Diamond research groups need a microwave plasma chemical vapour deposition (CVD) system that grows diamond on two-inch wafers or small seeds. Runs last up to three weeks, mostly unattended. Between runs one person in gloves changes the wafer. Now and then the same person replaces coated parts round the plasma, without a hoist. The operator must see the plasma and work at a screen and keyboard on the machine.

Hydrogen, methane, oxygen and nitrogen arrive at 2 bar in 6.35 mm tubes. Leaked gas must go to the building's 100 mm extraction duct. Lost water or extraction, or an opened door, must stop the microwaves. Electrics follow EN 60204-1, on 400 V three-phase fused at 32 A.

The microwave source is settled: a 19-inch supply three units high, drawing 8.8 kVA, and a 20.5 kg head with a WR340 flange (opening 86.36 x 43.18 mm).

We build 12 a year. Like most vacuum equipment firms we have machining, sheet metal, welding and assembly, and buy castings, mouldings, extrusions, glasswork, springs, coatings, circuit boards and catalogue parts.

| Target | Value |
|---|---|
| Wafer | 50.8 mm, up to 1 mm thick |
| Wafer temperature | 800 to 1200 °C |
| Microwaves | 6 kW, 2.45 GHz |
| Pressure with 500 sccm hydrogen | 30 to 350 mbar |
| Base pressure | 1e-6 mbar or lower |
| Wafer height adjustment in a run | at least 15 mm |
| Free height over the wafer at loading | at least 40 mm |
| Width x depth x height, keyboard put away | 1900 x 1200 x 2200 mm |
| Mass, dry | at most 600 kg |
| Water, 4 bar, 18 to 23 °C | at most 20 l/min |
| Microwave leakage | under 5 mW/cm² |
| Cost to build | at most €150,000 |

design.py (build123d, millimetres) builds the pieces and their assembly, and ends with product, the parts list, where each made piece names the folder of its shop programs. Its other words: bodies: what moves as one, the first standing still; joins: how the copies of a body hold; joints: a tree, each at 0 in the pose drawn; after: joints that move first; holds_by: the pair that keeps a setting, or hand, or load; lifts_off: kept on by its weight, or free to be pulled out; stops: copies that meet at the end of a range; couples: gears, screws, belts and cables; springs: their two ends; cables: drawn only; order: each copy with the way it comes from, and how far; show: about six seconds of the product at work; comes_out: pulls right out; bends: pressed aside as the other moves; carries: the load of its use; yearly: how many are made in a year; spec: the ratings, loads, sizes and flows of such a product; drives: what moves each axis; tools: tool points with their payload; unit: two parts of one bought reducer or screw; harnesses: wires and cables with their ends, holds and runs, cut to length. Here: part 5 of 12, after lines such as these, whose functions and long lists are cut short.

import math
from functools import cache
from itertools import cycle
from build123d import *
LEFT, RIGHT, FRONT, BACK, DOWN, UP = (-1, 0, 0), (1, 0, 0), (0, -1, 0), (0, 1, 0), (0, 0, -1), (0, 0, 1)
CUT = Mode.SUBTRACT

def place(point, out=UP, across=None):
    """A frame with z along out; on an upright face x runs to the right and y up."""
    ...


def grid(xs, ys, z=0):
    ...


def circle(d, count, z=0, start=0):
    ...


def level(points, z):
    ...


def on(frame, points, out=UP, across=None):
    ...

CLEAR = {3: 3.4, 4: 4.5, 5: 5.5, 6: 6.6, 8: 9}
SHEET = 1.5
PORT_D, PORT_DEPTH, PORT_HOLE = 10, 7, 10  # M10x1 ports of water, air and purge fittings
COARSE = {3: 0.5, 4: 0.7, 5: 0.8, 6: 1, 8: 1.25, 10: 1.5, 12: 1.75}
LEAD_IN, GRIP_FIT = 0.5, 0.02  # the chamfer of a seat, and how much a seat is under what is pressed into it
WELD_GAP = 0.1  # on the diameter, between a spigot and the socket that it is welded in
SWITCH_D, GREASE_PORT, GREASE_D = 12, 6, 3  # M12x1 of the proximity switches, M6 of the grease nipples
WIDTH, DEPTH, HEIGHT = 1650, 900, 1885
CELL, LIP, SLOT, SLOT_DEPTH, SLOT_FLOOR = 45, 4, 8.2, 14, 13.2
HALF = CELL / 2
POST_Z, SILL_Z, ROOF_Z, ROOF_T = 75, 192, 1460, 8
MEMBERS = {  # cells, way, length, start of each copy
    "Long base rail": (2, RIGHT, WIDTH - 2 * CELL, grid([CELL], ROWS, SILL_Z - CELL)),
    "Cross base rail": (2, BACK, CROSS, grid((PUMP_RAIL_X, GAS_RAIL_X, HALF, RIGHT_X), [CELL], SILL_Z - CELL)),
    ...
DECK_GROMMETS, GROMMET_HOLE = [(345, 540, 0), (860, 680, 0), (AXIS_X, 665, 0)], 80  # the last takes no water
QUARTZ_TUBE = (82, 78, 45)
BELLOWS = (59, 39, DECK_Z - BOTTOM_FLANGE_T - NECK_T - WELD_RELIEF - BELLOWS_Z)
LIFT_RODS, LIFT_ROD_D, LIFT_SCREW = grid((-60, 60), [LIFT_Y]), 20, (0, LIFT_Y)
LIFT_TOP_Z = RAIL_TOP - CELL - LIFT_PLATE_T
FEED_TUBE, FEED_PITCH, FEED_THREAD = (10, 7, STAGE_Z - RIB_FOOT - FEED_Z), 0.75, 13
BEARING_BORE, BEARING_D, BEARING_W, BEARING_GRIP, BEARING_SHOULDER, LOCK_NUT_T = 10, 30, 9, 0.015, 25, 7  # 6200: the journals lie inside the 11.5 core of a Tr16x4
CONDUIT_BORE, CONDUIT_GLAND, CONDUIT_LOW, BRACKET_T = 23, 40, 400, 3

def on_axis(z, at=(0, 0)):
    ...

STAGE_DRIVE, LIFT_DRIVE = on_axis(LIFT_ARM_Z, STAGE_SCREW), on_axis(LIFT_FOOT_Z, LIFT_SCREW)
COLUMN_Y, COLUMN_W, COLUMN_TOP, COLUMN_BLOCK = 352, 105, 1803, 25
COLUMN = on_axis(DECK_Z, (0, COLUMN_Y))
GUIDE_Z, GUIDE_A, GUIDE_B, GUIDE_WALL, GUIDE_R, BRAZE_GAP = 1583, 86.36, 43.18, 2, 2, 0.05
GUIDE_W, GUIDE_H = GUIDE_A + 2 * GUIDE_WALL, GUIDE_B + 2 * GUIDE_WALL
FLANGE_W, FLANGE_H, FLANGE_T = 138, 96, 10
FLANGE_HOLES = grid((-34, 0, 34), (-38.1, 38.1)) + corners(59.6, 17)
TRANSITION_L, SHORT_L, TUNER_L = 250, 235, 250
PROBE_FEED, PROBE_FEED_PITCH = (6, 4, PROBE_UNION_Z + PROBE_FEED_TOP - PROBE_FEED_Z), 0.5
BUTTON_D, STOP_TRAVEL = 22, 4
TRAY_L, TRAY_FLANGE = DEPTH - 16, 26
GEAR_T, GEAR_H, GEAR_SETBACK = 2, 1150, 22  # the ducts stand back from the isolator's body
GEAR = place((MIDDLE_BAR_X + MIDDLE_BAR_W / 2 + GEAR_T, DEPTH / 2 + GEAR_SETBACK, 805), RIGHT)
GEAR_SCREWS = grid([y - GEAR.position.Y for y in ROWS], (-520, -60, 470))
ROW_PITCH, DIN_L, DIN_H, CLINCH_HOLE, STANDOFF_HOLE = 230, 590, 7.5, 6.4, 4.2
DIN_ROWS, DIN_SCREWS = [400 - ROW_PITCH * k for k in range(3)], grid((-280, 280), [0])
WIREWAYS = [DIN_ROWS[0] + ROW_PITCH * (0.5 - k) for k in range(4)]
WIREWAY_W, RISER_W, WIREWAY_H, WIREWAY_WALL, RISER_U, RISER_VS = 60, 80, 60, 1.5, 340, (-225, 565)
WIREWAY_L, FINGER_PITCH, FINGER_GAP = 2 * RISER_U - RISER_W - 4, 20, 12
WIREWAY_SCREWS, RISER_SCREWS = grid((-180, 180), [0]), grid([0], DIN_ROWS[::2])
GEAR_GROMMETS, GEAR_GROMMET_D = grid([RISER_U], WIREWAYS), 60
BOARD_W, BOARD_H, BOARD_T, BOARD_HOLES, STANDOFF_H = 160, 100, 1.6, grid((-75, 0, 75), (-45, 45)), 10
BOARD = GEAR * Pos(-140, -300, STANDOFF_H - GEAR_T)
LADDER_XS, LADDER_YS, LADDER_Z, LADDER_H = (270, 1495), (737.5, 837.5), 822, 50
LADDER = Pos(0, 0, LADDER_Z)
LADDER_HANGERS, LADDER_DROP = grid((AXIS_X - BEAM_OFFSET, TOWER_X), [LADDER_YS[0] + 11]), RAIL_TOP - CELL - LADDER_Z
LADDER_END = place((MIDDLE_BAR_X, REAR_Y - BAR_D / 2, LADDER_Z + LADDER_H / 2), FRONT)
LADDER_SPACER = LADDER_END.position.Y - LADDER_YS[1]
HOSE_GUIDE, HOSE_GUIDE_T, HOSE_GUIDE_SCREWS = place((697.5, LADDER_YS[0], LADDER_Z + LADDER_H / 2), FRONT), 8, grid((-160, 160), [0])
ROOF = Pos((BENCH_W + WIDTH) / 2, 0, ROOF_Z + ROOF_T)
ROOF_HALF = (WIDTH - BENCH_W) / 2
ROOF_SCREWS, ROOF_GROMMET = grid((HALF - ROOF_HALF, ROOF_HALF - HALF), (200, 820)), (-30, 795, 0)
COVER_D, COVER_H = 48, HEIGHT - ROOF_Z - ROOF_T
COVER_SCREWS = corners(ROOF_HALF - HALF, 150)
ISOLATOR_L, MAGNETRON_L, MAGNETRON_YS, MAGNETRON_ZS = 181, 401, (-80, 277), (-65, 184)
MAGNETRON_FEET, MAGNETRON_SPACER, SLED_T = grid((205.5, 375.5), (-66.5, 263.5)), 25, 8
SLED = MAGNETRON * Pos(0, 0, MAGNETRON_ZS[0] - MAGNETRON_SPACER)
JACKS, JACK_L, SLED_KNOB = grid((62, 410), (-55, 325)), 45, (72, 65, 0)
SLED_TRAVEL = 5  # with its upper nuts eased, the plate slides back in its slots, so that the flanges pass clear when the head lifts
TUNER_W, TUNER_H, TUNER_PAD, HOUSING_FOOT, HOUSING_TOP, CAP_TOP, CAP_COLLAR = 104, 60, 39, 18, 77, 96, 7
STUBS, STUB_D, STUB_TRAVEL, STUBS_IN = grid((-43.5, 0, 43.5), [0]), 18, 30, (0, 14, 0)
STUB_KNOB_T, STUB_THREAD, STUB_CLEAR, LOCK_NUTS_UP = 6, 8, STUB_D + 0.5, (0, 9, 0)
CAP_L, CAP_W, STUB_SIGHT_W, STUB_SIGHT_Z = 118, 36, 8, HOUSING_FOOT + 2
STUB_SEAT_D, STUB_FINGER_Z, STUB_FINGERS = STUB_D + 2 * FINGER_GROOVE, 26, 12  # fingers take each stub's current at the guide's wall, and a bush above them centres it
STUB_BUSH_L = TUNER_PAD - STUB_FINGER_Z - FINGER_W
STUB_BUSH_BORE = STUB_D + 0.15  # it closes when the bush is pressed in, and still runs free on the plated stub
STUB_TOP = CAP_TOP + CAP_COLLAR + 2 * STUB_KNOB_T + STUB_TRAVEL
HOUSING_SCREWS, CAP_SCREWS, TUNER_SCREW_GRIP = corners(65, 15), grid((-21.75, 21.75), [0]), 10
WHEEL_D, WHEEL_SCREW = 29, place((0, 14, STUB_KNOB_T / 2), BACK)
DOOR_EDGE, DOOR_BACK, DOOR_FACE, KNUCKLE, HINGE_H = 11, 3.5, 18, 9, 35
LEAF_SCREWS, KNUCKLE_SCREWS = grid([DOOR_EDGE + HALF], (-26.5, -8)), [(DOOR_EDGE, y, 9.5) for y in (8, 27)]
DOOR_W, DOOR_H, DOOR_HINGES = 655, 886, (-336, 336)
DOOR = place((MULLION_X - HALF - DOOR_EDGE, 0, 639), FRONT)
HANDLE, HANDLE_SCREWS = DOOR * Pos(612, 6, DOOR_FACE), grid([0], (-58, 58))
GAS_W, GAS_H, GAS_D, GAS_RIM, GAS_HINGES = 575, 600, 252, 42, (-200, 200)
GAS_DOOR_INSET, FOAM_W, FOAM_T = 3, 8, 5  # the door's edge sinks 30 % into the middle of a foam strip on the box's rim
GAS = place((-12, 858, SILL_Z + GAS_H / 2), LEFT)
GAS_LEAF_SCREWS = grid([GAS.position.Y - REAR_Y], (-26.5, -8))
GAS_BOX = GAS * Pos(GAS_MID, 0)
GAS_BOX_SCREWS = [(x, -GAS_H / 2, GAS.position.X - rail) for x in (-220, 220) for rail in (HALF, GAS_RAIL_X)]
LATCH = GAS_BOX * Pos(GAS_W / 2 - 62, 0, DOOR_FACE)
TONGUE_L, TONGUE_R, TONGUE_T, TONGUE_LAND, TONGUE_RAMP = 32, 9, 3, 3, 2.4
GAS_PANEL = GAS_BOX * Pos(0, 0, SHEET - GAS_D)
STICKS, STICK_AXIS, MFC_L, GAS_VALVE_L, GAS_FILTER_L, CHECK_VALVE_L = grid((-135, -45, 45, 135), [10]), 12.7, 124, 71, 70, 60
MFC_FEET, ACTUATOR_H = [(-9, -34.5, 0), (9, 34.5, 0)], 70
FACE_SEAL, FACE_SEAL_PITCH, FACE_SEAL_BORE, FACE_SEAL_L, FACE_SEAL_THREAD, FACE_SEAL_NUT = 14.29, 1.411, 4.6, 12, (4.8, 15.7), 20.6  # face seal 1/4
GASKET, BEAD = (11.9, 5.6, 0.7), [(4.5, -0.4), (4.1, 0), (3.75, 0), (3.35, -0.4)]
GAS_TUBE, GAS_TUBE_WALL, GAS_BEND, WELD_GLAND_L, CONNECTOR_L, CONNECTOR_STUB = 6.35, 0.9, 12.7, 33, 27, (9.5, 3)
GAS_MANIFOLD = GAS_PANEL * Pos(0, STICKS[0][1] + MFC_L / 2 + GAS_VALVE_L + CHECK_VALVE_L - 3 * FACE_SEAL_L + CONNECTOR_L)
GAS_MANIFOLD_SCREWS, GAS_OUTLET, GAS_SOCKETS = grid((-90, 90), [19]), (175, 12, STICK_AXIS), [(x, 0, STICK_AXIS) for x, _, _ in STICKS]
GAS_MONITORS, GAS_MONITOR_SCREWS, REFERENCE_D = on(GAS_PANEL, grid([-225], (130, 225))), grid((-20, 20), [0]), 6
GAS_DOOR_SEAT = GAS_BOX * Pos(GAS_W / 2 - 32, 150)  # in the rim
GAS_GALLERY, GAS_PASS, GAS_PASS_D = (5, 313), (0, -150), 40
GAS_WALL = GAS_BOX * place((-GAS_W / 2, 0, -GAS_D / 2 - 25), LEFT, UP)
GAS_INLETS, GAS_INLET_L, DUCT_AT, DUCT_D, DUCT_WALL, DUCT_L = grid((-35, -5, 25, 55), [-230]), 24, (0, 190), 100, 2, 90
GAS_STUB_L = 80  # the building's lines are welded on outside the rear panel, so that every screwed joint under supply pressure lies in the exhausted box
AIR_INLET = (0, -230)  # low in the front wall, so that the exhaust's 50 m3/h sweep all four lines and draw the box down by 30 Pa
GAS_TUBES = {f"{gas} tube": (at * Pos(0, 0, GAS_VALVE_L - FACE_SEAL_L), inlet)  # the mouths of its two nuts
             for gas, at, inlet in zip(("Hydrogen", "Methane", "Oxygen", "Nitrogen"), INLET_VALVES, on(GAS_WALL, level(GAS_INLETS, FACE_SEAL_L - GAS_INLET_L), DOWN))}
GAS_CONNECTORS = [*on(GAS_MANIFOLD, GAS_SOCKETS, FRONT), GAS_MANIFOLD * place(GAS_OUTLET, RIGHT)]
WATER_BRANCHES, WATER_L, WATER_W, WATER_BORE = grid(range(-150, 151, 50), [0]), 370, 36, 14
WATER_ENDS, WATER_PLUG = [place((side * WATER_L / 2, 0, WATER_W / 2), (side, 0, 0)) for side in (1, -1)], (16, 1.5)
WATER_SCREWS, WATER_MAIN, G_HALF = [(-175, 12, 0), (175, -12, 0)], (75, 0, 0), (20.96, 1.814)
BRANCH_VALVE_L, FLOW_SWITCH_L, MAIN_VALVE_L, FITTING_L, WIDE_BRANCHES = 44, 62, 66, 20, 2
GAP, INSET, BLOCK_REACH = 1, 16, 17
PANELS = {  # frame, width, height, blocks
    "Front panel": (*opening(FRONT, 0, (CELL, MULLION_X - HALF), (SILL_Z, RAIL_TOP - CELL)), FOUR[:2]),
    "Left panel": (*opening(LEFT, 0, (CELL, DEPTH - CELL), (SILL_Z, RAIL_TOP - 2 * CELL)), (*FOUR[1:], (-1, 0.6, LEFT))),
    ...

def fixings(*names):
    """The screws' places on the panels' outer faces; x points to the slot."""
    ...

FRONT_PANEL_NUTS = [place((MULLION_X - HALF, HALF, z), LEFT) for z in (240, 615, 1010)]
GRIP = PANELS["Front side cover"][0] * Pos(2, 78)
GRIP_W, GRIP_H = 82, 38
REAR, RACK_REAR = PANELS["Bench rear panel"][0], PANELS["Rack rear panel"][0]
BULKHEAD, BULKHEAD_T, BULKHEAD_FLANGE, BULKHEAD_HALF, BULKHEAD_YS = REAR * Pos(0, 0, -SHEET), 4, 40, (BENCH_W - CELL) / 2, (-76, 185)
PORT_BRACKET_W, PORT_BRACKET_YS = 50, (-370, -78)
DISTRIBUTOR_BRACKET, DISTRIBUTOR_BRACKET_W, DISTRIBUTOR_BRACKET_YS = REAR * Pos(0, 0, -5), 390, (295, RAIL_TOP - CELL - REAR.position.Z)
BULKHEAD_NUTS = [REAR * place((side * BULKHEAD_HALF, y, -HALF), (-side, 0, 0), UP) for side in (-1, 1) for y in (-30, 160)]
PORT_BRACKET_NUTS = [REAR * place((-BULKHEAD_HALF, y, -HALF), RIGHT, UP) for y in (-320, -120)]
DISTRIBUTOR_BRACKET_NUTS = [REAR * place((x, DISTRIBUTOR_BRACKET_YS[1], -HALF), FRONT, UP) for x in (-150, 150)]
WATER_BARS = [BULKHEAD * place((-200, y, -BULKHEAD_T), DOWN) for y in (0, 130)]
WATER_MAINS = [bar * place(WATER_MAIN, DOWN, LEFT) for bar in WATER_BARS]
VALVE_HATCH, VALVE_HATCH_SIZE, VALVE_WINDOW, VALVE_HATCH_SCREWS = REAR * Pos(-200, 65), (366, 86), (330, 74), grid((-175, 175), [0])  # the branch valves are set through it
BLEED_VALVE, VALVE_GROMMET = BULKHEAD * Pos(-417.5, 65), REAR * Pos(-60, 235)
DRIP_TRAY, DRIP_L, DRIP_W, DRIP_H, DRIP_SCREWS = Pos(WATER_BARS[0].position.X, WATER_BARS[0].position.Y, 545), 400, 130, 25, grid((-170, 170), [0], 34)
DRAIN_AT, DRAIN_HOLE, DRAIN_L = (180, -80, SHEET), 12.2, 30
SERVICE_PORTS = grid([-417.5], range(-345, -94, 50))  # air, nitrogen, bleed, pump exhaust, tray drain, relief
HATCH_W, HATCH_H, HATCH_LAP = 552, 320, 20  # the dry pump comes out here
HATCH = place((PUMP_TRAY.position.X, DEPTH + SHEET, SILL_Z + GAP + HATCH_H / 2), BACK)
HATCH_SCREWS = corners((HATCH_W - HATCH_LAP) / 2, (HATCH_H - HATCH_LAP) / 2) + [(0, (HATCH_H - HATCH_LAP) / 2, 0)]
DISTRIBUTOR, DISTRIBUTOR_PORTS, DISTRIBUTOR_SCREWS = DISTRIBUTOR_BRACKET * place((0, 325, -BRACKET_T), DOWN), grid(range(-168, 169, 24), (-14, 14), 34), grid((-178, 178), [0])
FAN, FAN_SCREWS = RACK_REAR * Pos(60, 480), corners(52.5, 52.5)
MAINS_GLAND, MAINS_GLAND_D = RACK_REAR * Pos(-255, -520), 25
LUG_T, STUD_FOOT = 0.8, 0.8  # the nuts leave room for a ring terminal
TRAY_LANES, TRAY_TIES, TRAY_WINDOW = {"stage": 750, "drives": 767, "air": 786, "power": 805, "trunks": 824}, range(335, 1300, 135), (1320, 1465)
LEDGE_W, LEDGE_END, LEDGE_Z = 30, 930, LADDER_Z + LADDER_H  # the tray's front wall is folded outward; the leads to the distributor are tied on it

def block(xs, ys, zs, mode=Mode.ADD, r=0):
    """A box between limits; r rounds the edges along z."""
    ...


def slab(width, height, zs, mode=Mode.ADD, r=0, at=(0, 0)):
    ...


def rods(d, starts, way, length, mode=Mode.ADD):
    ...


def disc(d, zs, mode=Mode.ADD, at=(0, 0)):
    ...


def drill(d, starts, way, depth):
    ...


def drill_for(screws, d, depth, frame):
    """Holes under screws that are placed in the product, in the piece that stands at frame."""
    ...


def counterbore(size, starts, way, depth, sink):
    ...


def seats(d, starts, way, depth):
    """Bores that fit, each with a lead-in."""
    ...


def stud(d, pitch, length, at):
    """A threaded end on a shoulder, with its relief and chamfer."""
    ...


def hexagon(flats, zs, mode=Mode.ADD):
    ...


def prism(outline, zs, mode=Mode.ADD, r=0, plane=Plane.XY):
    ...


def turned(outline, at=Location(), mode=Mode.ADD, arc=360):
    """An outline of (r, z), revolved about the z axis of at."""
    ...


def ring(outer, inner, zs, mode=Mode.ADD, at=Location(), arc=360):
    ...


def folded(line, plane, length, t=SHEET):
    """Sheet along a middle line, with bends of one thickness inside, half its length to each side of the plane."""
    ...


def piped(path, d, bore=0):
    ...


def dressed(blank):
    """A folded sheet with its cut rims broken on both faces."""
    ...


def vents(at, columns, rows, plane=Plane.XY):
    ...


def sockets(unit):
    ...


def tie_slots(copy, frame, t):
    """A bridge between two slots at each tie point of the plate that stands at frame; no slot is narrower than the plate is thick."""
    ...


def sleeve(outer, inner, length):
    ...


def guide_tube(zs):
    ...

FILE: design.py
# ======== Electrics
def wireway_screws():
    return [(u, v, 0) for v in WIREWAYS for u, _, _ in WIREWAY_SCREWS] + [(u, v, 0) for u in (-RISER_U, RISER_U) for _, v, _ in RISER_SCREWS]

def make_gear_plate():
    with BuildPart() as piece:
        slab(TRAY_L, GEAR_H, (-GEAR_T, 0), r=4, at=(-GEAR_SETBACK, 0))
        drill(CLEAR[5], GEAR_SCREWS, DOWN, GEAR_T)
        drill(CLINCH_HOLE, [(x, row, 0) for row in DIN_ROWS for x, _, _ in DIN_SCREWS], DOWN, GEAR_T)
        drill(4, wireway_screws(), DOWN, GEAR_T)
        drill(GEAR_GROMMET_D, GEAR_GROMMETS, DOWN, GEAR_T)
        drill_for(on(BOARD, BOARD_HOLES), STANDOFF_HOLE, STANDOFF_H, GEAR)
        tie_slots("Gear plate-1", GEAR, GEAR_T)
    return piece.part


def wireway_section(width):
    """A beaded rim holds the cover."""
    x, top = width / 2, WIREWAY_H
    side = [(x, 0), (x, top - 3), (x + 0.6, top - 3), (x, top), (x - WIREWAY_WALL, top), (x - WIREWAY_WALL, WIREWAY_WALL)]
    return side + [(-x, z) for x, z in reversed(side)]


def cover_section(width):
    x, top = width / 2, WIREWAY_H
    side = [(x + 0.7, top), (x + 0.7, top - 3), (x + 0.1, top - 3), (x + 0.8, top - 6), (x + 2, top - 6), (x + 2, top + WIREWAY_WALL)]
    return side + [(-x, z) for x, z in reversed(side)]


@cache
def make_wireway():
    with BuildPart() as piece:
        prism(wireway_section(WIREWAY_W), (-WIREWAY_L / 2, WIREWAY_L / 2), plane=Plane.YZ)
        with Locations((0, 0, 10)), GridLocations(FINGER_PITCH, 0, WIREWAY_L // FINGER_PITCH, 1):
            Box(FINGER_GAP, 2 * WIREWAY_W, WIREWAY_H, align=(Align.CENTER, Align.CENTER, Align.MIN), mode=CUT)
        drill(CLEAR[4], WIREWAY_SCREWS, UP, WIREWAY_WALL)
    return piece.part


@cache
def make_riser():
    """Its walls and floor are cut out at each cross duct."""
    with BuildPart() as piece:
        prism(wireway_section(RISER_W), RISER_VS, plane=Plane((0, 0, 0), LEFT, BACK))
        for v in WIREWAYS:
            slab(2 * RISER_W, WIREWAY_W, (WIREWAY_WALL, WIREWAY_H), CUT, at=(0, v))
        drill(GEAR_GROMMET_D + 10, grid([0], WIREWAYS), UP, WIREWAY_WALL)
        drill(CLEAR[4], RISER_SCREWS, UP, WIREWAY_WALL)
    return piece.part


@cache
def make_wireway_cover():
    with BuildPart() as piece:
        prism(cover_section(WIREWAY_W), (1 - WIREWAY_L / 2, WIREWAY_L / 2 - 1), plane=Plane.YZ)
    return piece.part


@cache
def make_riser_cover():
    with BuildPart() as piece:
        prism(cover_section(RISER_W), RISER_VS, plane=Plane((0, 0, 0), LEFT, BACK))
    return piece.part


@cache
def make_din_rail():
    side = [(13.5, 0), (13.5, DIN_H - 1), (17.5, DIN_H - 1), (17.5, DIN_H), (12.5, DIN_H), (12.5, 1)]
    with BuildPart() as piece:
        prism(side + [(-y, z) for y, z in reversed(side)], (-DIN_L / 2, DIN_L / 2), plane=Plane.YZ)
        drill(CLEAR[5], DIN_SCREWS, UP, 1)
    return piece.part


def din_unit(width, height, depth, toggle=False, unit=None):
    side = [(17.5, 0), (17.5, -1), (16.9, -1), (17.6, -3), (21, -3), (21, 0), (height / 2, 0), (height / 2, 0.7 * depth), (0.3 * height, 0.7 * depth), (0.3 * height, depth)]
    with BuildPart() as piece:
        prism(side + [(-y, z) for y, z in reversed(side)], (-width / 2, width / 2), plane=Plane.YZ)
        with Locations((0, 0, 0.7 * depth)), GridLocations(10, 0.8 * height, width // 10, 2):  # the terminals' screws
            Hole(2.5, 3)
        if toggle:
            slab(width - 6, 8, (depth, depth + 8), r=1, at=(0, 5))
        if unit:
            sockets(unit)
    return piece.part


def make_interlock_board():
    with BuildPart() as piece:
        slab(BOARD_W, BOARD_H, (0, BOARD_T), r=2)
        drill(3.2, BOARD_HOLES, UP, BOARD_T)
    return piece.part


@cache
def make_earth_stud():
    with BuildPart() as piece:
        turned([(0, 0), (7, 0), (7, STUD_FOOT), (3, STUD_FOOT), (3, 11.4), (2.4, 12), (0, 12)])
    return piece.part


def make_cable_tray():
    (left, right), (front, back), floor, top = LADDER_XS, LADDER_YS, -SHEET / 2, LADDER_H - SHEET / 2
    with BuildPart() as piece:
        folded([(front - LEDGE_W, top), (front + SHEET / 2, top), (front + SHEET / 2, floor), (back - SHEET / 2, floor), (back - SHEET / 2, LADDER_H)], Plane.YZ.offset((left + right) / 2), right - left)
        block((LEDGE_END, right), (front - LEDGE_W, front + SHEET), (LADDER_H - 3 * SHEET, LADDER_H), CUT)
        drill(CLEAR[6], LADDER_HANGERS, DOWN, SHEET)
        block(TRAY_WINDOW, (front + 12, back - 6), (-SHEET, 0), CUT, 10)  # cables from the lowest duct come up through it
        tie_slots("Cable tray-1", LADDER, SHEET)
        drill_for([LADDER_END * Pos(0, 0, LADDER_SPACER + SHEET)], CLEAR[6], SHEET, LADDER)
        drill_for(on(HOSE_GUIDE, HOSE_GUIDE_SCREWS), CLEAR[5], SHEET, LADDER)
    return piece.part


@cache
def make_tray_hanger():
    with BuildPart() as piece:
        disc(14, (0, LADDER_DROP))
        stud(6, COARSE[6], 10, Pos(0, 0, LADDER_DROP))
        disc(6, (0, 15), CUT)
        drill(4, [(7, 0, LADDER_DROP - 20)], LEFT, 14)  # for a tommy bar
    return piece.part


def make_hose_guide():
    """It carries each hose in line with its branch."""
    with BuildPart() as piece:
        block((-180, 180), (-252, 18), (0, HOSE_GUIDE_T), r=10)
        for ys in ((-82, -20), (-212, -122)):
            block((-150, 150), ys, (0, HOSE_GUIDE_T), CUT, r=15)
        drill(CLEAR[5], HOSE_GUIDE_SCREWS, UP, HOSE_GUIDE_T)
        drill_for([bar * Pos(x, 0, 200) for bar in WATER_BARS for x, _, _ in WATER_BRANCHES], 13, 200, HOSE_GUIDE)
    return piece.part


# ======== Rack roof, magnetron head and tuner
def make_rack_roof():
    with BuildPart() as piece:
        block((-ROOF_HALF, ROOF_HALF), (CELL, DEPTH), (-ROOF_T, 0), r=3)
        with Locations(*ROOF_SCREWS):
            CounterSinkHole(CLEAR[6] / 2, 6.72, counter_sink_angle=90)
        drill_for(on(SLED, JACKS), 8, JACK_L, ROOF)
        drill(GROMMET_HOLE, [ROOF_GROMMET], DOWN, ROOF_T)
    return piece.part


def folded_tower_cover():
    x, near, far, top = ROOF_HALF - SHEET / 2, SHEET / 2, COVER_D - SHEET / 2, (COVER_H - SHEET) / 2
    relief = 2 * SHEET + 0.5  # the sides end under the top flange's bend
    with BuildPart() as piece:
        folded([(34 - x, near), (-x, near), (-x, far), (x, far), (x, near), (x - 34, near)], Plane.XZ.offset(relief / 2), COVER_H - relief)
        folded([(0, far), (top, far), (top, 0.5)], Plane.YZ, 2 * ROOF_HALF - 6 * SHEET)
        drill(CLEAR[6], COVER_SCREWS, UP, SHEET)
        drill(13, level(COVER_SCREWS, COVER_D), DOWN, SHEET)  # for the key
    return piece.part


def make_tower_cover():
    return dressed(folded_tower_cover())


def make_magnetron_plate():
    with BuildPart() as piece:
        block((48, 425), (-80, 345), (-SLED_T, 0), r=5)
        drill(CLEAR[6], MAGNETRON_FEET, DOWN, SLED_T)
        with BuildSketch(), Locations(*JACKS), Locations((-SLED_TRAVEL / 2 + 0.5, 0)):
            SlotCenterToCenter(SLED_TRAVEL, CLEAR[8])
        extrude(amount=-SLED_T, mode=CUT)
        drill(6, [SLED_KNOB], DOWN, SLED_T)
    return piece.part


def make_magnetron_head():
    with BuildPart() as piece:
        block((ISOLATOR_L, MAGNETRON_L), MAGNETRON_YS, MAGNETRON_ZS)
        fillet(piece.edges().filter_by(Axis.X).group_by(Axis.Z)[-1], 5)
        with Locations(*grid((290, 325, 360), range(-30, 230, 14), MAGNETRON_ZS[1])):
            Box(28, 5, 4, mode=CUT)
        block((ISOLATOR_L - 2, ISOLATOR_L), (95, 270), (88, 178))
        for d, length, y, z in ((16, 42, 210, 142), (16, 30, 160, 142), (20, 60, 102, 70), (22, 90, 202, 62), (22, 90, 255, 62)):
            rods(d, [(ISOLATOR_L, y, z)], LEFT, length)
        drill(6, level(MAGNETRON_FEET, MAGNETRON_ZS[0]), UP, 14)
        sockets("Magnetron head")
    return piece.part


def make_microwave_isolator():
    face = Plane(place((0, 0, 0), RIGHT))
    with BuildPart() as piece:
        for zs in ((0, 12), (ISOLATOR_L - 12, ISOLATOR_L)):
            prism([(x, y) for x, y in ((-FLANGE_W / 2, -FLANGE_H / 2), (FLANGE_W / 2, -FLANGE_H / 2), (FLANGE_W / 2, FLANGE_H / 2), (-FLANGE_W / 2, FLANGE_H / 2))], zs, r=6, plane=face)
        block((12, ISOLATOR_L - 12), (-50, 50), (-28, 28))
        disc(118, (-56, 56), at=(ISOLATOR_L / 2, 0))
        block((45, 136), (0, 235), (-28, 28))  # water load
        block((22, 159), (105, 129), (-FLANGE_H / 2, FLANGE_H / 2))
        block((0, 150), (-GUIDE_A / 2, GUIDE_A / 2), (-GUIDE_B / 2, GUIDE_B / 2), CUT)
        drill(6, [(0, y, z) for y, z, _ in FLANGE_HOLES], RIGHT, 12)
        sockets("Microwave isolator")
    return piece.part


def make_load_elbow():
    with BuildPart() as piece:
        rods(18, [(85, 235, -12)], BACK, 32)
        rods(20, [(85, 262, 0)], DOWN, 55)
        rods(24, [(98, 262, -45)], LEFT, 40)
    return piece.part


def make_tuner_guide():
    with BuildPart() as piece:
        guide_tube((-TUNER_L / 2, TUNER_L / 2))
        drill(STUB_CLEAR, [(0, GUIDE_H / 2, x) for x, _, _ in STUBS], FRONT, GUIDE_WALL)
    return piece.part


def make_tuner_body():
    """A saddle that is brazed over the tuner's guide; it is open underneath."""
    with BuildPart() as piece:
        slab(TUNER_L - 2 * FLANGE_T, TUNER_W, (-TUNER_H / 2, TUNER_H / 2))
        slab(150, 52, (0, TUNER_PAD), r=4)
        slab(TUNER_L, GUIDE_W + 2 * BRAZE_GAP, (-TUNER_H / 2, GUIDE_H / 2 + BRAZE_GAP), CUT)
        drill(STUB_CLEAR, STUBS, UP, TUNER_PAD)
        seats(STUB_SEAT_D, level(STUBS, TUNER_PAD), DOWN, TUNER_PAD - STUB_FINGER_Z)
        drill(4, level(HOUSING_SCREWS, TUNER_PAD), DOWN, 13)
    return piece.part


@cache
def make_stub_bush():
    with BuildPart() as piece:
        ring(STUB_SEAT_D + 0.1, STUB_BUSH_BORE, (0, STUB_BUSH_L))
        chamfer(piece.edges().filter_by(GeomType.CIRCLE).group_by(Axis.Z)[-1].sort_by(SortBy.RADIUS)[0], LEAD_IN)
    return piece.part


def make_stub_housing():
    high = HOUSING_TOP - TUNER_PAD
    with BuildPart() as piece:
        slab(144, 44, (0, HOUSING_FOOT), r=3)
        slab(CAP_L, CAP_W, (HOUSING_FOOT, high), r=2)
        drill(STUB_CLEAR, STUBS, UP, high)
        for x, _, _ in STUBS:  # sight slots
            block((x - STUB_SIGHT_W / 2, x + STUB_SIGHT_W / 2), (-CAP_W / 2, 0), (STUB_SIGHT_Z, high), CUT)
        counterbore(4, level(HOUSING_SCREWS, HOUSING_FOOT), DOWN, HOUSING_FOOT, HOUSING_FOOT - TUNER_SCREW_GRIP)
        drill(4, level(CAP_SCREWS, high), DOWN, 13)
    return piece.part


def make_stub_cap():
    high = CAP_TOP - HOUSING_TOP
    with BuildPart() as piece:
        slab(CAP_L, CAP_W, (0, high), r=2)
        rods(20, STUBS, UP, high + CAP_COLLAR)
        drill(STUB_THREAD, STUBS, UP, high + CAP_COLLAR)
        counterbore(4, level(CAP_SCREWS, high), DOWN, high, high - TUNER_SCREW_GRIP)
    return piece.part


@cache
def make_tuning_stub():
    with BuildPart() as piece:
        disc(STUB_D - 0.1, (GUIDE_B / 2, HOUSING_TOP))
        fillet(piece.edges().sort_by(Axis.Z)[0], 4)
        stud(STUB_THREAD, 1, STUB_TOP - HOUSING_TOP, Pos(0, 0, HOUSING_TOP))
    return piece.part


@cache
def make_stub_lock_nut():
    with BuildPart() as piece:
        disc(WHEEL_D, (0, STUB_KNOB_T))
        chamfer(piece.edges().filter_by(GeomType.CIRCLE), 1)
        disc(STUB_THREAD, (0, STUB_KNOB_T), CUT)
    return piece.part


@cache
def make_stub_wheel():
    with BuildPart() as piece:
        add(make_stub_lock_nut())
        drill(3, [(0, 0, WHEEL_SCREW.position.Z)], BACK, WHEEL_D / 2)
    return piece.part


# ======== Gas box
def gas_panel_screws():
    units = [*[(at, MFC_FEET) for at in on(GAS_PANEL, STICKS)], (GAS_MANIFOLD, GAS_MANIFOLD_SCREWS), *[(at, GAS_MONITOR_SCREWS) for at in GAS_MONITORS]]
    return [at for unit, feet in units for at in on(unit, level(feet, -SHEET), DOWN)]


def make_gas_box_shell():
    x, near, far = (GAS_W - SHEET) / 2, -SHEET / 2, SHEET / 2 - GAS_D
    lip = GAS_W / 2 - GAS_RIM
    with BuildPart() as piece:
        folded([(-lip, near), (-x, near), (-x, far), (x, far), (x, near), (lip, near)], Plane.XZ, GAS_H - 2 * SHEET)
        drill_for(gas_panel_screws(), CLEAR[4], SHEET, GAS_BOX)
        drill_for(on(GAS_WALL, GAS_INLETS), 14.5, SHEET, GAS_BOX)
        drill_for([GAS_WALL * Pos(DUCT_AT)], DUCT_D - 2 * DUCT_WALL, SHEET, GAS_BOX)
        vents(AIR_INLET, 2, 2, Plane(place((GAS_W / 2, 0, -GAS_D / 2), RIGHT, DOWN)))
        drill_for(GAS_MONITORS[:1], REFERENCE_D, SHEET, GAS_BOX)  # the exhaust switch's reference port
        drill_for([GAS_DOOR_SEAT], SWITCH_D + 0.3, SHEET, GAS_BOX)
    return piece.part


@cache
def make_gas_box_end():
    y = (SHEET - GAS_H) / 2
    with BuildPart() as piece:
        block((-GAS_W / 2, GAS_W / 2), (-GAS_H / 2, SHEET - GAS_H / 2), (-GAS_D, -3 * SHEET))
        folded([(y, -20), (y, -SHEET / 2), (y + 25, -SHEET / 2)], Plane.YZ, GAS_W - 2 * GAS_RIM - 1)
        drill(CLEAR[6], GAS_BOX_SCREWS, BACK, SHEET)
        drill(GAS_PASS_D, [(GAS_PASS[0], -GAS_H / 2, GAS_PASS[1])], BACK, SHEET)
    return piece.part


def face_seal_male(tip):
    """z points out of the tip."""
    nose, thread = FACE_SEAL_THREAD
    turned([(0, -thread), (FACE_SEAL / 2, -thread), (FACE_SEAL / 2, -nose), (6.1, -nose), (6.1, -0.4), *BEAD, (0, -0.4)], tip)


def face_seal_female(mouth):
    """A nut with the gland in it; z points into the mouth."""
    seat = FACE_SEAL_L + GASKET[2]
    prism([p[:2] for p in circle(22, 6)], (0, FACE_SEAL_NUT), plane=Plane(mouth))
    turned([(0, 0), (FACE_SEAL / 2, 0), (FACE_SEAL / 2, seat + 0.4), *[(r, seat - z) for r, z in BEAD], (0, seat + 0.4)], mouth, CUT)


@cache
def make_flow_controller():
    with BuildPart() as piece:
        slab(28, 76, (0, 2 * STICK_AXIS))
        slab(28, 76, (2 * STICK_AXIS, 125), r=3)
        prism([p[:2] for p in circle(22, 6)], (FACE_SEAL_THREAD[1] - MFC_L / 2, MFC_L / 2 - FACE_SEAL_THREAD[1]), plane=Plane((0, 0, STICK_AXIS), RIGHT, BACK))
        for side in (-1, 1):
            face_seal_male(place((0, side * MFC_L / 2, STICK_AXIS), (0, side, 0)))
        drill(FACE_SEAL_BORE, [(0, -MFC_L / 2, STICK_AXIS)], BACK, MFC_L)
        drill(4, MFC_FEET, UP, 8)
        sockets("Flow controller")
    return piece.part


@cache
def make_gas_valve():
    with BuildPart() as piece:
        slab(24, 24, (FACE_SEAL_NUT, GAS_VALVE_L - FACE_SEAL_NUT), r=2)
        turned([(0, 10), (9, 10), (9, 26), (17, 26), (17, ACTUATOR_H), (0, ACTUATOR_H)], place((0, 0, GAS_VALVE_L / 2), BACK))
        face_seal_female(Location())
        disc(12, (GAS_VALVE_L - FACE_SEAL_NUT, GAS_VALVE_L - FACE_SEAL_THREAD[1]))
        face_seal_male(Pos(0, 0, GAS_VALVE_L))
        disc(FACE_SEAL_BORE, (0, GAS_VALVE_L), CUT)
    return piece.part


@cache
def make_check_valve():
    with BuildPart() as piece:
        hexagon(21, (FACE_SEAL_NUT, CHECK_VALVE_L - FACE_SEAL_NUT))
        face_seal_female(Location())
        face_seal_female(place((0, 0, CHECK_VALVE_L), DOWN))
        disc(FACE_SEAL_BORE, (0, CHECK_VALVE_L), CUT)
    return piece.part


@cache
def make_gas_filter():
    with BuildPart() as piece:
        disc(18, (FACE_SEAL_NUT, GAS_FILTER_L - FACE_SEAL_THREAD[1]))
        face_seal_female(Location())
        face_seal_male(Pos(0, 0, GAS_FILTER_L))
        disc(FACE_SEAL_BORE, (0, GAS_FILTER_L), CUT)
    return piece.part


def make_gas_adapter():
    with BuildPart() as piece:
        disc(PORT_D, (-PORT_DEPTH, 0))
        hexagon(15.9, (0, CONNECTOR_L - FACE_SEAL_THREAD[1]))
        face_seal_male(Pos(0, 0, CONNECTOR_L))
        disc(FACE_SEAL_BORE, (-PORT_DEPTH, CONNECTOR_L), CUT)
    return piece.part


@cache
def make_weld_gland():
    with BuildPart() as piece:
        face_seal_female(Location())
        disc(GAS_TUBE, (FACE_SEAL_NUT, WELD_GLAND_L))
        disc(FACE_SEAL_BORE, (0, WELD_GLAND_L), CUT)
    return piece.part


@cache
def make_weld_connector():
    """z = 0 is the manifold's face."""
    with BuildPart() as piece:
        disc(CONNECTOR_STUB[0], (-CONNECTOR_STUB[1], 5))
        hexagon(15.9, (5, CONNECTOR_L - FACE_SEAL_THREAD[1]))
        face_seal_male(Pos(0, 0, CONNECTOR_L))
        disc(FACE_SEAL_BORE, (-CONNECTOR_STUB[1], CONNECTOR_L), CUT)
    return piece.part


@cache
def make_gas_inlet():
    with BuildPart() as piece:
        disc(FACE_SEAL, (-10, 0))
        hexagon(19, (0, 8))
        disc(GAS_TUBE, (8, GAS_STUB_L))
        face_seal_male(place((0, 0, -GAS_INLET_L), DOWN))
        disc(FACE_SEAL_BORE, (-GAS_INLET_L, GAS_STUB_L), CUT)
    return piece.part


def gas_tube_way(name):
    """From the inlet valve's gland down, forward and along to the inlet's, in the frame of the gas panel."""
    start, end = ((GAS_PANEL.inverse() * mouth * Pos(0, 0, WELD_GLAND_L)).position for mouth in GAS_TUBES[name])
    return [start, Vector(start.X, end.Y, start.Z), Vector(start.X, end.Y, end.Z), end]


def gas_tube(name):
    with BuildPart() as piece:
        with BuildLine() as path:
            FilletPolyline(*gas_tube_way(name), radius=GAS_BEND)
        piped(path.wire(), GAS_TUBE, GAS_TUBE - 2 * GAS_TUBE_WALL)
    return piece.part


def make_hydrogen_tube():
    return gas_tube("Hydrogen tube")


def make_methane_tube():
    return gas_tube("Methane tube")


def make_oxygen_tube():
    return gas_tube("Oxygen tube")


def make_nitrogen_tube():
    return gas_tube("Nitrogen tube")


@cache
def gas_monitor(head_d, head_l, reference=False):
    with BuildPart() as piece:
        slab(56, 56, (0, 28), r=6)
        disc(head_d, (28, 28 + head_l))
        disc(6, (24, 28 + head_l), CUT)
        drill(4, GAS_MONITOR_SCREWS, UP, 10)
        if reference:
            disc(REFERENCE_D, (0, 8), CUT)
        sockets("Gas monitor")
    return piece.part


def make_gas_manifold():
    with BuildPart() as piece:
        block((-GAS_OUTLET[0], GAS_OUTLET[0]), (0, 24), (0, 25))
        drill_for(GAS_CONNECTORS, CONNECTOR_STUB[0] + WELD_GAP, CONNECTOR_STUB[1], GAS_MANIFOLD)
        drill(FACE_SEAL_BORE, GAS_SOCKETS, BACK, GAS_OUTLET[1])
        drill(GAS_GALLERY[0], [GAS_OUTLET], LEFT, GAS_GALLERY[1])
        drill(4, GAS_MANIFOLD_SCREWS, UP, 9)
    return piece.part


@cache
def bulkhead(d, flats, bore):
    with BuildPart() as piece:
        disc(d, (-22, 24))
        hexagon(flats, (0, 8))
        disc(bore, (-22, 24), CUT)
    return piece.part


@cache
def make_water_manifold():
    with BuildPart() as piece:
        slab(WATER_L, WATER_W, (0, WATER_W))
        drill_for(WATER_ENDS[:1], WATER_BORE, WATER_L, Location())
        drill_for(WATER_ENDS, WATER_PLUG[0], 15, Location())
        drill(PORT_D, level(WATER_BRANCHES, WATER_W), DOWN, 14)
        drill(G_HALF[0], [WATER_MAIN], UP, WATER_W / 2)
        drill(5, WATER_SCREWS, UP, 11)
    return piece.part


def make_drip_tray():
    with BuildPart() as piece:
        folded([(-SHEET / 2, 44), (-SHEET / 2, SHEET / 2), (SHEET / 2 - DRIP_W, SHEET / 2), (SHEET / 2 - DRIP_W, DRIP_H)], Plane.YZ, DRIP_L)
        drill(CLEAR[5], DRIP_SCREWS, FRONT, SHEET)
        drill(DRAIN_HOLE, [DRAIN_AT], DOWN, SHEET)
    return piece.part


@cache
def make_drip_tray_end():
    with BuildPart() as piece:
        slab(DRIP_W, DRIP_H, (-SHEET, 0), r=2 * SHEET)
    return piece.part


def make_leak_sensor():
    with BuildPart() as piece:
        slab(30, 50, (0, 12), r=4)
        slab(30, 10, (0, 1), CUT)
    return piece.part


@cache
def make_manifold_plug():
    with BuildPart() as piece:
        disc(WATER_PLUG[0], (-10, 0))
        disc(21, (0, 4))
        hexagon(8, (-3, 4), CUT)
    return piece.part


@cache
def make_water_nipple():
    with BuildPart() as piece:
        disc(G_HALF[0], (-12, 0))
        hexagon(27, (0, 8))
        disc(16, (8, 38))
        disc(12, (-12, 38), CUT)
    return piece.part


def through_port(length):
    """The bore of a unit that screws into a manifold, and the port at its far end."""
    disc(6, (-PORT_DEPTH, length), CUT)
    disc(PORT_D, (length - PORT_HOLE, length), CUT)


@cache
def make_flow_switch():
    with BuildPart() as piece:
        disc(PORT_D, (-PORT_DEPTH, 0))
        hexagon(19, (0, FLOW_SWITCH_L))
        block((-6, 6), (0, 20), (12, 50))
        through_port(FLOW_SWITCH_L)
    return piece.part


@cache
def make_branch_valve():
    with BuildPart() as piece:
        disc(PORT_D, (-PORT_DEPTH, 0))
        hexagon(19, (0, BRANCH_VALVE_L))
        turned([(0, 0), (7, 0), (7, 18), (3, 18), (3, 24), (10, 24), (10, 33), (9, 34), (0, 34)], place((0, 0, BRANCH_VALVE_L / 2 - 4), FRONT))
        through_port(BRANCH_VALVE_L)
    return piece.part


def make_return_valve():
    with BuildPart() as piece:
        disc(G_HALF[0], (-12, 0))
        hexagon(27, (0, MAIN_VALVE_L))
        disc(12, (-12, MAIN_VALVE_L), CUT)
        disc(G_HALF[0], (MAIN_VALVE_L - 15, MAIN_VALVE_L), CUT)
    return piece.part


def make_supply_valve():
    with BuildPart() as piece:
        add(make_return_valve())
        block((11, 26), (-19, 19), (16, 54))
        block((26, 66), (-15, 15), (20, 50), r=4)
        sockets("Supply valve")
    return piece.part


@cache
def make_tray_drain():
    with BuildPart() as piece:
        turned([(4, 1), (9, 1), (10, 0), (6, 0), (6, -12), (5, -12), (5, 6 - DRAIN_L), (5.4, 6 - DRAIN_L), (4.6, -DRAIN_L), (4, -DRAIN_L)])
    return piece.part


def make_field_distributor():
    with BuildPart() as piece:
        slab(380, 60, (0, 26), r=6)
        rods(12, DISTRIBUTOR_PORTS, DOWN, 8)
        drill(4, DISTRIBUTOR_SCREWS, UP, 10)
    return piece.part


# ======== Panels
@cache
def make_panel_block():
    """Twists into a post's slot; z = 0 is the panel's inner face."""
    slot = SHEET - HALF
    with BuildPart() as piece:
        block((-8, BLOCK_REACH), (-10, 10), (slot - 8, 0))
        rods(7.8, [(BLOCK_REACH, 0, slot)], RIGHT, LIP)
        block((BLOCK_REACH + LIP, BLOCK_REACH + LIP + 4), (-3.9, 3.9), (slot - 8, slot + 8))
        disc(6, (-14, 0), CUT)
    return piece.part

def infill(name):
    frame, width, height, _ = PANELS[name]
    slab(width, height, (-SHEET, 0), r=2)
    drill_for(fixings(name), CLEAR[6], SHEET, frame)


def folded_front_panel():
    frame, width, height, _ = PANELS["Front panel"]
    x = width / 2 + GAP - SHEET / 2
    with BuildPart() as piece:
        folded([(-width / 2, -SHEET / 2), (x, -SHEET / 2), (x, -35)], Plane.XZ, height)
        drill_for(fixings("Front panel") + [at * Pos(0, 0, SHEET) for at in FRONT_PANEL_NUTS], CLEAR[6], SHEET, frame)
    return piece.part


def make_front_panel():
    return dressed(folded_front_panel())


def make_left_panel():
    box = (PANELS["Left panel"][0].inverse() * GAS_BOX).position
    with BuildPart() as piece:
        infill("Left panel")
        block((-DEPTH, box.X + GAS_W / 2 + GAP), (-DEPTH, box.Y + GAS_H / 2 + GAP), (-SHEET, 0), CUT, r=3)
    return piece.part


def make_right_panel():
    with BuildPart() as piece:
        infill("Right panel")
        vents((0, -480), 5, 6)
    return piece.part


def pierce(d, places, depth):
    """Holes in a sheet that is parallel to the rear panel, in line with places in the product."""
    drill(d, level([tuple((REAR.inverse() * at).position) for at in places], 0), DOWN, depth)


def make_service_bulkhead():
    x, z, (low, high) = BULKHEAD_HALF - BULKHEAD_T / 2, -BULKHEAD_T / 2, BULKHEAD_YS
    window = (REAR.inverse() * VALVE_HATCH).position
    with BuildPart() as piece:
        folded([(low - z, -BULKHEAD_FLANGE), (low - z, z), (high + z, z), (high + z, -BULKHEAD_FLANGE)], Plane.YZ, 2 * (BULKHEAD_HALF - 3 * BULKHEAD_T), BULKHEAD_T)
        folded([(-x, -BULKHEAD_FLANGE), (-x, z), (x, z), (x, -BULKHEAD_FLANGE)], Plane.XZ.offset(-(low + high) / 2), high - low - 6 * BULKHEAD_T, BULKHEAD_T)
        slab(*VALVE_WINDOW, (-BULKHEAD_T, 0), CUT, 10, (window.X, window.Y))
        pierce(CLINCH_HOLE, on(VALVE_HATCH, VALVE_HATCH_SCREWS), BULKHEAD_T)
        pierce(CLEAR[5], AT["Water manifold screw"] + AT["Drip tray screw"], BULKHEAD_T)
        pierce(34, WATER_MAINS, BULKHEAD_T)
        pierce(12.2, [BLEED_VALVE], BULKHEAD_T)
        pierce(DUCT_D + 4, [GAS_WALL * Pos(DUCT_AT)], BULKHEAD_T)
        drill_for([at * Pos(0, 0, BULKHEAD_T) for at in BULKHEAD_NUTS], CLEAR[6], BULKHEAD_T, BULKHEAD)
    return piece.part


def make_port_bracket():
    x, z, (low, high) = BULKHEAD_T / 2 - BULKHEAD_HALF, -BULKHEAD_T / 2, PORT_BRACKET_YS
    with BuildPart() as piece:
        folded([(x, -BULKHEAD_FLANGE), (x, z), (PORT_BRACKET_W - BULKHEAD_HALF, z)], Plane.XZ.offset(-(low + high) / 2), high - low, BULKHEAD_T)
        drill(12.2, SERVICE_PORTS, DOWN, BULKHEAD_T)
        drill_for([at * Pos(0, 0, BULKHEAD_T) for at in PORT_BRACKET_NUTS], CLEAR[6], BULKHEAD_T, BULKHEAD)
    return piece.part


def make_distributor_bracket():
    z, (low, high) = -BRACKET_T / 2, DISTRIBUTOR_BRACKET_YS
    with BuildPart() as piece:
        folded([(low, z), (high + z, z), (high + z, 2 - BULKHEAD_FLANGE)], Plane.YZ, DISTRIBUTOR_BRACKET_W, BRACKET_T)
        pierce(CLEAR[4], on(DISTRIBUTOR, DISTRIBUTOR_SCREWS), BRACKET_T)
        drill_for([at * Pos(0, 0, BRACKET_T) for at in DISTRIBUTOR_BRACKET_NUTS], CLEAR[6], BRACKET_T, DISTRIBUTOR_BRACKET)
    return piece.part


def make_bench_rear_panel():
    """A cover only: it comes off over the valves and ports."""
    inlets = GAS_WALL * Pos((GAS_INLETS[0][0] + GAS_INLETS[-1][0]) / 2, GAS_INLETS[0][1])
    windows = (  # place, width, height, corner
        (HATCH * Pos(0, -HATCH_LAP), HATCH_W - 2 * HATCH_LAP, HATCH_H, 5), (inlets, 130, 50, 10), (VALVE_HATCH, *(side + 2 * GAP for side in VALVE_HATCH_SIZE), 6),
        (WATER_MAINS[0] * Pos(26, 0), 96, 60, 5), (WATER_MAINS[1], 44, 60, 5))
    with BuildPart() as piece:
        infill("Bench rear panel")
        for at, width, height, corner in windows:
            slab(width, height, (-SHEET, 0), CUT, corner, tuple((REAR.inverse() * at).position))
        pierce(CLINCH_HOLE, on(HATCH, HATCH_SCREWS), SHEET)
        pierce(DUCT_D + 4, [GAS_WALL * Pos(DUCT_AT)], SHEET)
        pierce(30, [BLEED_VALVE], SHEET)
        pierce(12, AT["Water manifold screw"] + AT["Drip tray screw"], SHEET)
        drill(22, SERVICE_PORTS, DOWN, SHEET)
        pierce(GAS_PASS_D, [VALVE_GROMMET], SHEET)
    return piece.part


def make_valve_hatch():
    with BuildPart() as piece:
        slab(*VALVE_HATCH_SIZE, (-SHEET, 0), r=5)
        drill(CLEAR[5], VALVE_HATCH_SCREWS, DOWN, SHEET)
    return piece.part


def make_pump_hatch():
    with BuildPart() as piece:
        slab(HATCH_W, HATCH_H, (-SHEET, 0), r=5)
        vents((0, 30), 6, 10)
        drill(CLEAR[5], HATCH_SCREWS, DOWN, SHEET)
    return piece.part


def make_rack_rear_panel():
    with BuildPart() as piece:
        infill("Rack rear panel")
        drill_for(on(FAN, circle(56, 14) + circle(80, 20) + circle(104, 26)), 9, SHEET, RACK_REAR)
        drill_for(on(FAN, FAN_SCREWS), CLEAR[4], SHEET, RACK_REAR)
        drill_for([MAINS_GLAND], MAINS_GLAND_D + 0.3, SHEET, RACK_REAR)
    return piece.part


def make_rack_fan():
    with BuildPart() as piece:
        slab(120, 120, (-25, 0), r=6)
        for angle in (5, 95, 185, 275):
            ring(114, 44, (-25, 0), CUT, Rot(0, 0, angle), 80)
        drill(4, FAN_SCREWS, DOWN, 25)
    return piece.part


def make_front_side_cover():
    grip = (PANELS["Front side cover"][0].inverse() * GRIP).position
    with BuildPart() as piece:
        infill("Front side cover")
        slab(GRIP_W, GRIP_H, (-SHEET, 0), CUT, 1, (grip.X, grip.Y))
    return piece.part


def make_rear_side_cover():
    with BuildPart() as piece:
        infill("Rear side cover")
    return piece.part


def make_recessed_grip():
    with BuildPart() as piece:
        slab(GRIP_W + 10, GRIP_H + 10, (0, 2), r=3)
        slab(GRIP_W - 0.2, GRIP_H - 0.2, (-20, 0), r=1)
        prism([(-GRIP_W / 2 - 0.6, -SHEET), (GRIP_W / 2 + 0.6, -SHEET), (GRIP_W / 2 - 1, -10), (1 - GRIP_W / 2, -10)], (-6, 6), plane=Plane.XZ)
        slab(GRIP_W - 4, GRIP_H - 4, (-18, 2), CUT, 2)
    return piece.part


@cache
def make_wing_screw():
    with BuildPart() as piece:
        disc(6, (-10, 0))
        disc(12, (0, 4))
        prism([(-3, 3), (3, 3), (10, 16), (-10, 16)], (-1.5, 1.5), r=1.5, plane=Plane.YZ)
    return piece.part


# ======== Doors
def door_tray(width, height):
    x, y, z = (width - SHEET) / 2, (height - SHEET) / 2, DOOR_FACE - SHEET / 2
    middle = DOOR_EDGE + width / 2
    folded([(middle - x, DOOR_BACK), (middle - x, z), (middle + x, z), (middle + x, DOOR_BACK)], Plane.XZ, height - 5 * SHEET)
    folded([(-y, DOOR_BACK), (-y, z), (y, z), (y, DOOR_BACK)], Plane.YZ.offset(middle), width - 5 * SHEET)


def knuckle_screws(hinges):
    return [place((x + SHEET, y + hinge, z), RIGHT) for hinge in hinges for x, y, z in KNUCKLE_SCREWS]


def make_front_door():
    with BuildPart() as piece:
        door_tray(DOOR_W, DOOR_H)
        drill_for(knuckle_screws(DOOR_HINGES), CLEAR[4], SHEET, Location())
        drill_for(on(HANDLE, HANDLE_SCREWS), CLEAR[6], SHEET, DOOR)
    return piece.part


def make_gas_box_door():
    with BuildPart() as piece:
        door_tray(GAS_W - 2 * GAS_DOOR_INSET, GAS_H - 2 * GAS_DOOR_INSET)
        drill_for(knuckle_screws(GAS_HINGES), CLEAR[4], SHEET, Location())
        drill_for([LATCH], BUTTON_D + 0.3, SHEET, GAS)
    return piece.part


def make_gas_door_seal():
    with BuildPart() as piece:
        slab(GAS_W, GAS_H, (0, FOAM_T), r=4)
        slab(GAS_W - 2 * FOAM_W, GAS_H - 2 * FOAM_W, (0, FOAM_T), CUT)
    return piece.part


def hinge_barrel():
    rods(2 * KNUCKLE - 0.4, [(0, 0, KNUCKLE)], FRONT, HINGE_H)
    block((0, 7), (-HINGE_H, 0), (0, 2 * KNUCKLE - 2))
    rods(6, [(0, 0, KNUCKLE)], BACK, 22)


@cache
def make_hinge_leaf():
    with BuildPart() as piece:
        hinge_barrel()
        block((0, 44), (-HINGE_H, 0), (0, 3))
        drill(CLEAR[6], LEAF_SCREWS, UP, 3)
    return piece.part


@cache
def make_raised_hinge_leaf():
    with BuildPart() as piece:
        hinge_barrel()
        block((-28, 7), (-HINGE_H, 0), (GAS.position.X, 0))
        counterbore(6, GAS_LEAF_SCREWS, DOWN, -GAS.position.X, 6.5)
    return piece.part


@cache
def make_hinge_knuckle():
    with BuildPart() as piece:
        rods(2 * KNUCKLE - 0.4, [(0, 0, KNUCKLE)], BACK, HINGE_H)
        block((0, DOOR_EDGE), (0, HINGE_H), (DOOR_BACK, 2 * KNUCKLE - 1))
        drill(6.06, [(0, 0, KNUCKLE)], BACK, 23)
        drill(4, KNUCKLE_SCREWS, LEFT, 7)
    return piece.part


def make_door_handle():
    (_, low, _), (_, high, _) = HANDLE_SCREWS
    with BuildPart() as piece:
        with BuildLine() as path:
            FilletPolyline((0, low, 0), (0, low, 40), (0, high, 40), (0, high, 0), radius=24)
        with BuildSketch(), Locations((0, low)):
            RectangleRounded(26, 18, 7)
        sweep(path=path.wire())
        drill(6, HANDLE_SCREWS, UP, 12)
    return piece.part


@cache
def door_sensor(reach):
    """A magnet or switch on the post's side, reaching toward the door along x."""
    with BuildPart() as piece:
        block((-12, reach), (-25, 25), (0, 14))
        counterbore(6, [(0, 0, 14)], DOWN, 14, 7)
    return piece.part


def make_latch_housing():
    with BuildPart() as piece:
        slab(36, 84, (0, 14), r=14)
        fillet(piece.edges().group_by(Axis.Z)[-1], 4)
        disc(BUTTON_D, (-DOOR_FACE - SHEET, 0))
        disc(10.1, (-DOOR_FACE - SHEET, 14), CUT)
    return piece.part


def make_latch_knob():
    behind = -DOOR_FACE - SHEET
    with BuildPart() as piece:
        disc(10, (behind, 14))
        disc(22, (14, 17))
        slab(7, 34, (17, 27), r=3)
        slab(6, 6, (behind - 2.8, behind))
        disc(4, (behind - 3, behind + 7), CUT)
    return piece.part


def make_latch_tongue():
    """The ramp along its sides and round its nose draws the door onto the seal."""
    side, nose = [(TONGUE_R, -TONGUE_T), (TONGUE_R, -TONGUE_RAMP), (TONGUE_LAND, 0)], TONGUE_L - TONGUE_R
    with BuildPart() as piece:
        prism(side + [(-y, z) for y, z in reversed(side)], (-TONGUE_R, nose), plane=Plane.YZ)
        turned([(0, -TONGUE_T), *side, (0, 0)], Pos(nose, 0) * Rot(0, 0, -90), arc=180)
        slab(2 * TONGUE_R, 2 * TONGUE_R, (-TONGUE_T, 0))
        slab(6, 6, (-TONGUE_T, 0), CUT)
    return piece.part


# ======== Plain tubes and the bellows
def make_stage_bellows():
    return sleeve(*BELLOWS)


def make_stage_tube():
    return sleeve(*QUARTZ_TUBE)


def make_stage_feed_tube():
    return sleeve(*FEED_TUBE)


def make_probe_feed_tube():
    return sleeve(*PROBE_FEED)


def make_exhaust_spigot():
    return sleeve(DUCT_D, DUCT_D - 2 * DUCT_WALL, DUCT_L)


# ======== Places of the pieces that are repeated
BEARINGS = {"Stage": STAGE_DRIVE, "Lower lift": LIFT_DRIVE, "Upper lift": on_axis(LIFT_TOP_Z, LIFT_SCREW),
            "Lower column": COLUMN * Pos(0, 0, COLUMN_BLOCK - BEARING_W), "Upper column": on_axis(COLUMN_TOP - COLUMN_BLOCK, (0, COLUMN_Y))}
AT = {
    # Frame
    "Long base rail": on(Location(), MEMBERS["Long base rail"][3], MEMBERS["Long base rail"][1]),
    "Cross base rail": on(Location(), MEMBERS["Cross base rail"][3], MEMBERS["Cross base rail"][1]),
    "Middle base rail": on(Location(), MEMBERS["Middle base rail"][3], MEMBERS["Middle base rail"][1]),
    "Left post": on(Location(), MEMBERS["Left post"][3], MEMBERS["Left post"][1]),
    "Right tower post": on(Location(), MEMBERS["Right tower post"][3], MEMBERS["Right tower post"][1]),
    "Right rear post": on(Location(), MEMBERS["Right rear post"][3], MEMBERS["Right rear post"][1]),
    "Left tower post": on(Location(), MEMBERS["Left tower post"][3], MEMBERS["Left tower post"][1]),
    "Middle rear post": on(Location(), MEMBERS["Middle rear post"][3], MEMBERS["Middle rear post"][1]),
    "Door mullion": on(Location(), MEMBERS["Door mullion"][3], MEMBERS["Door mullion"][1]),
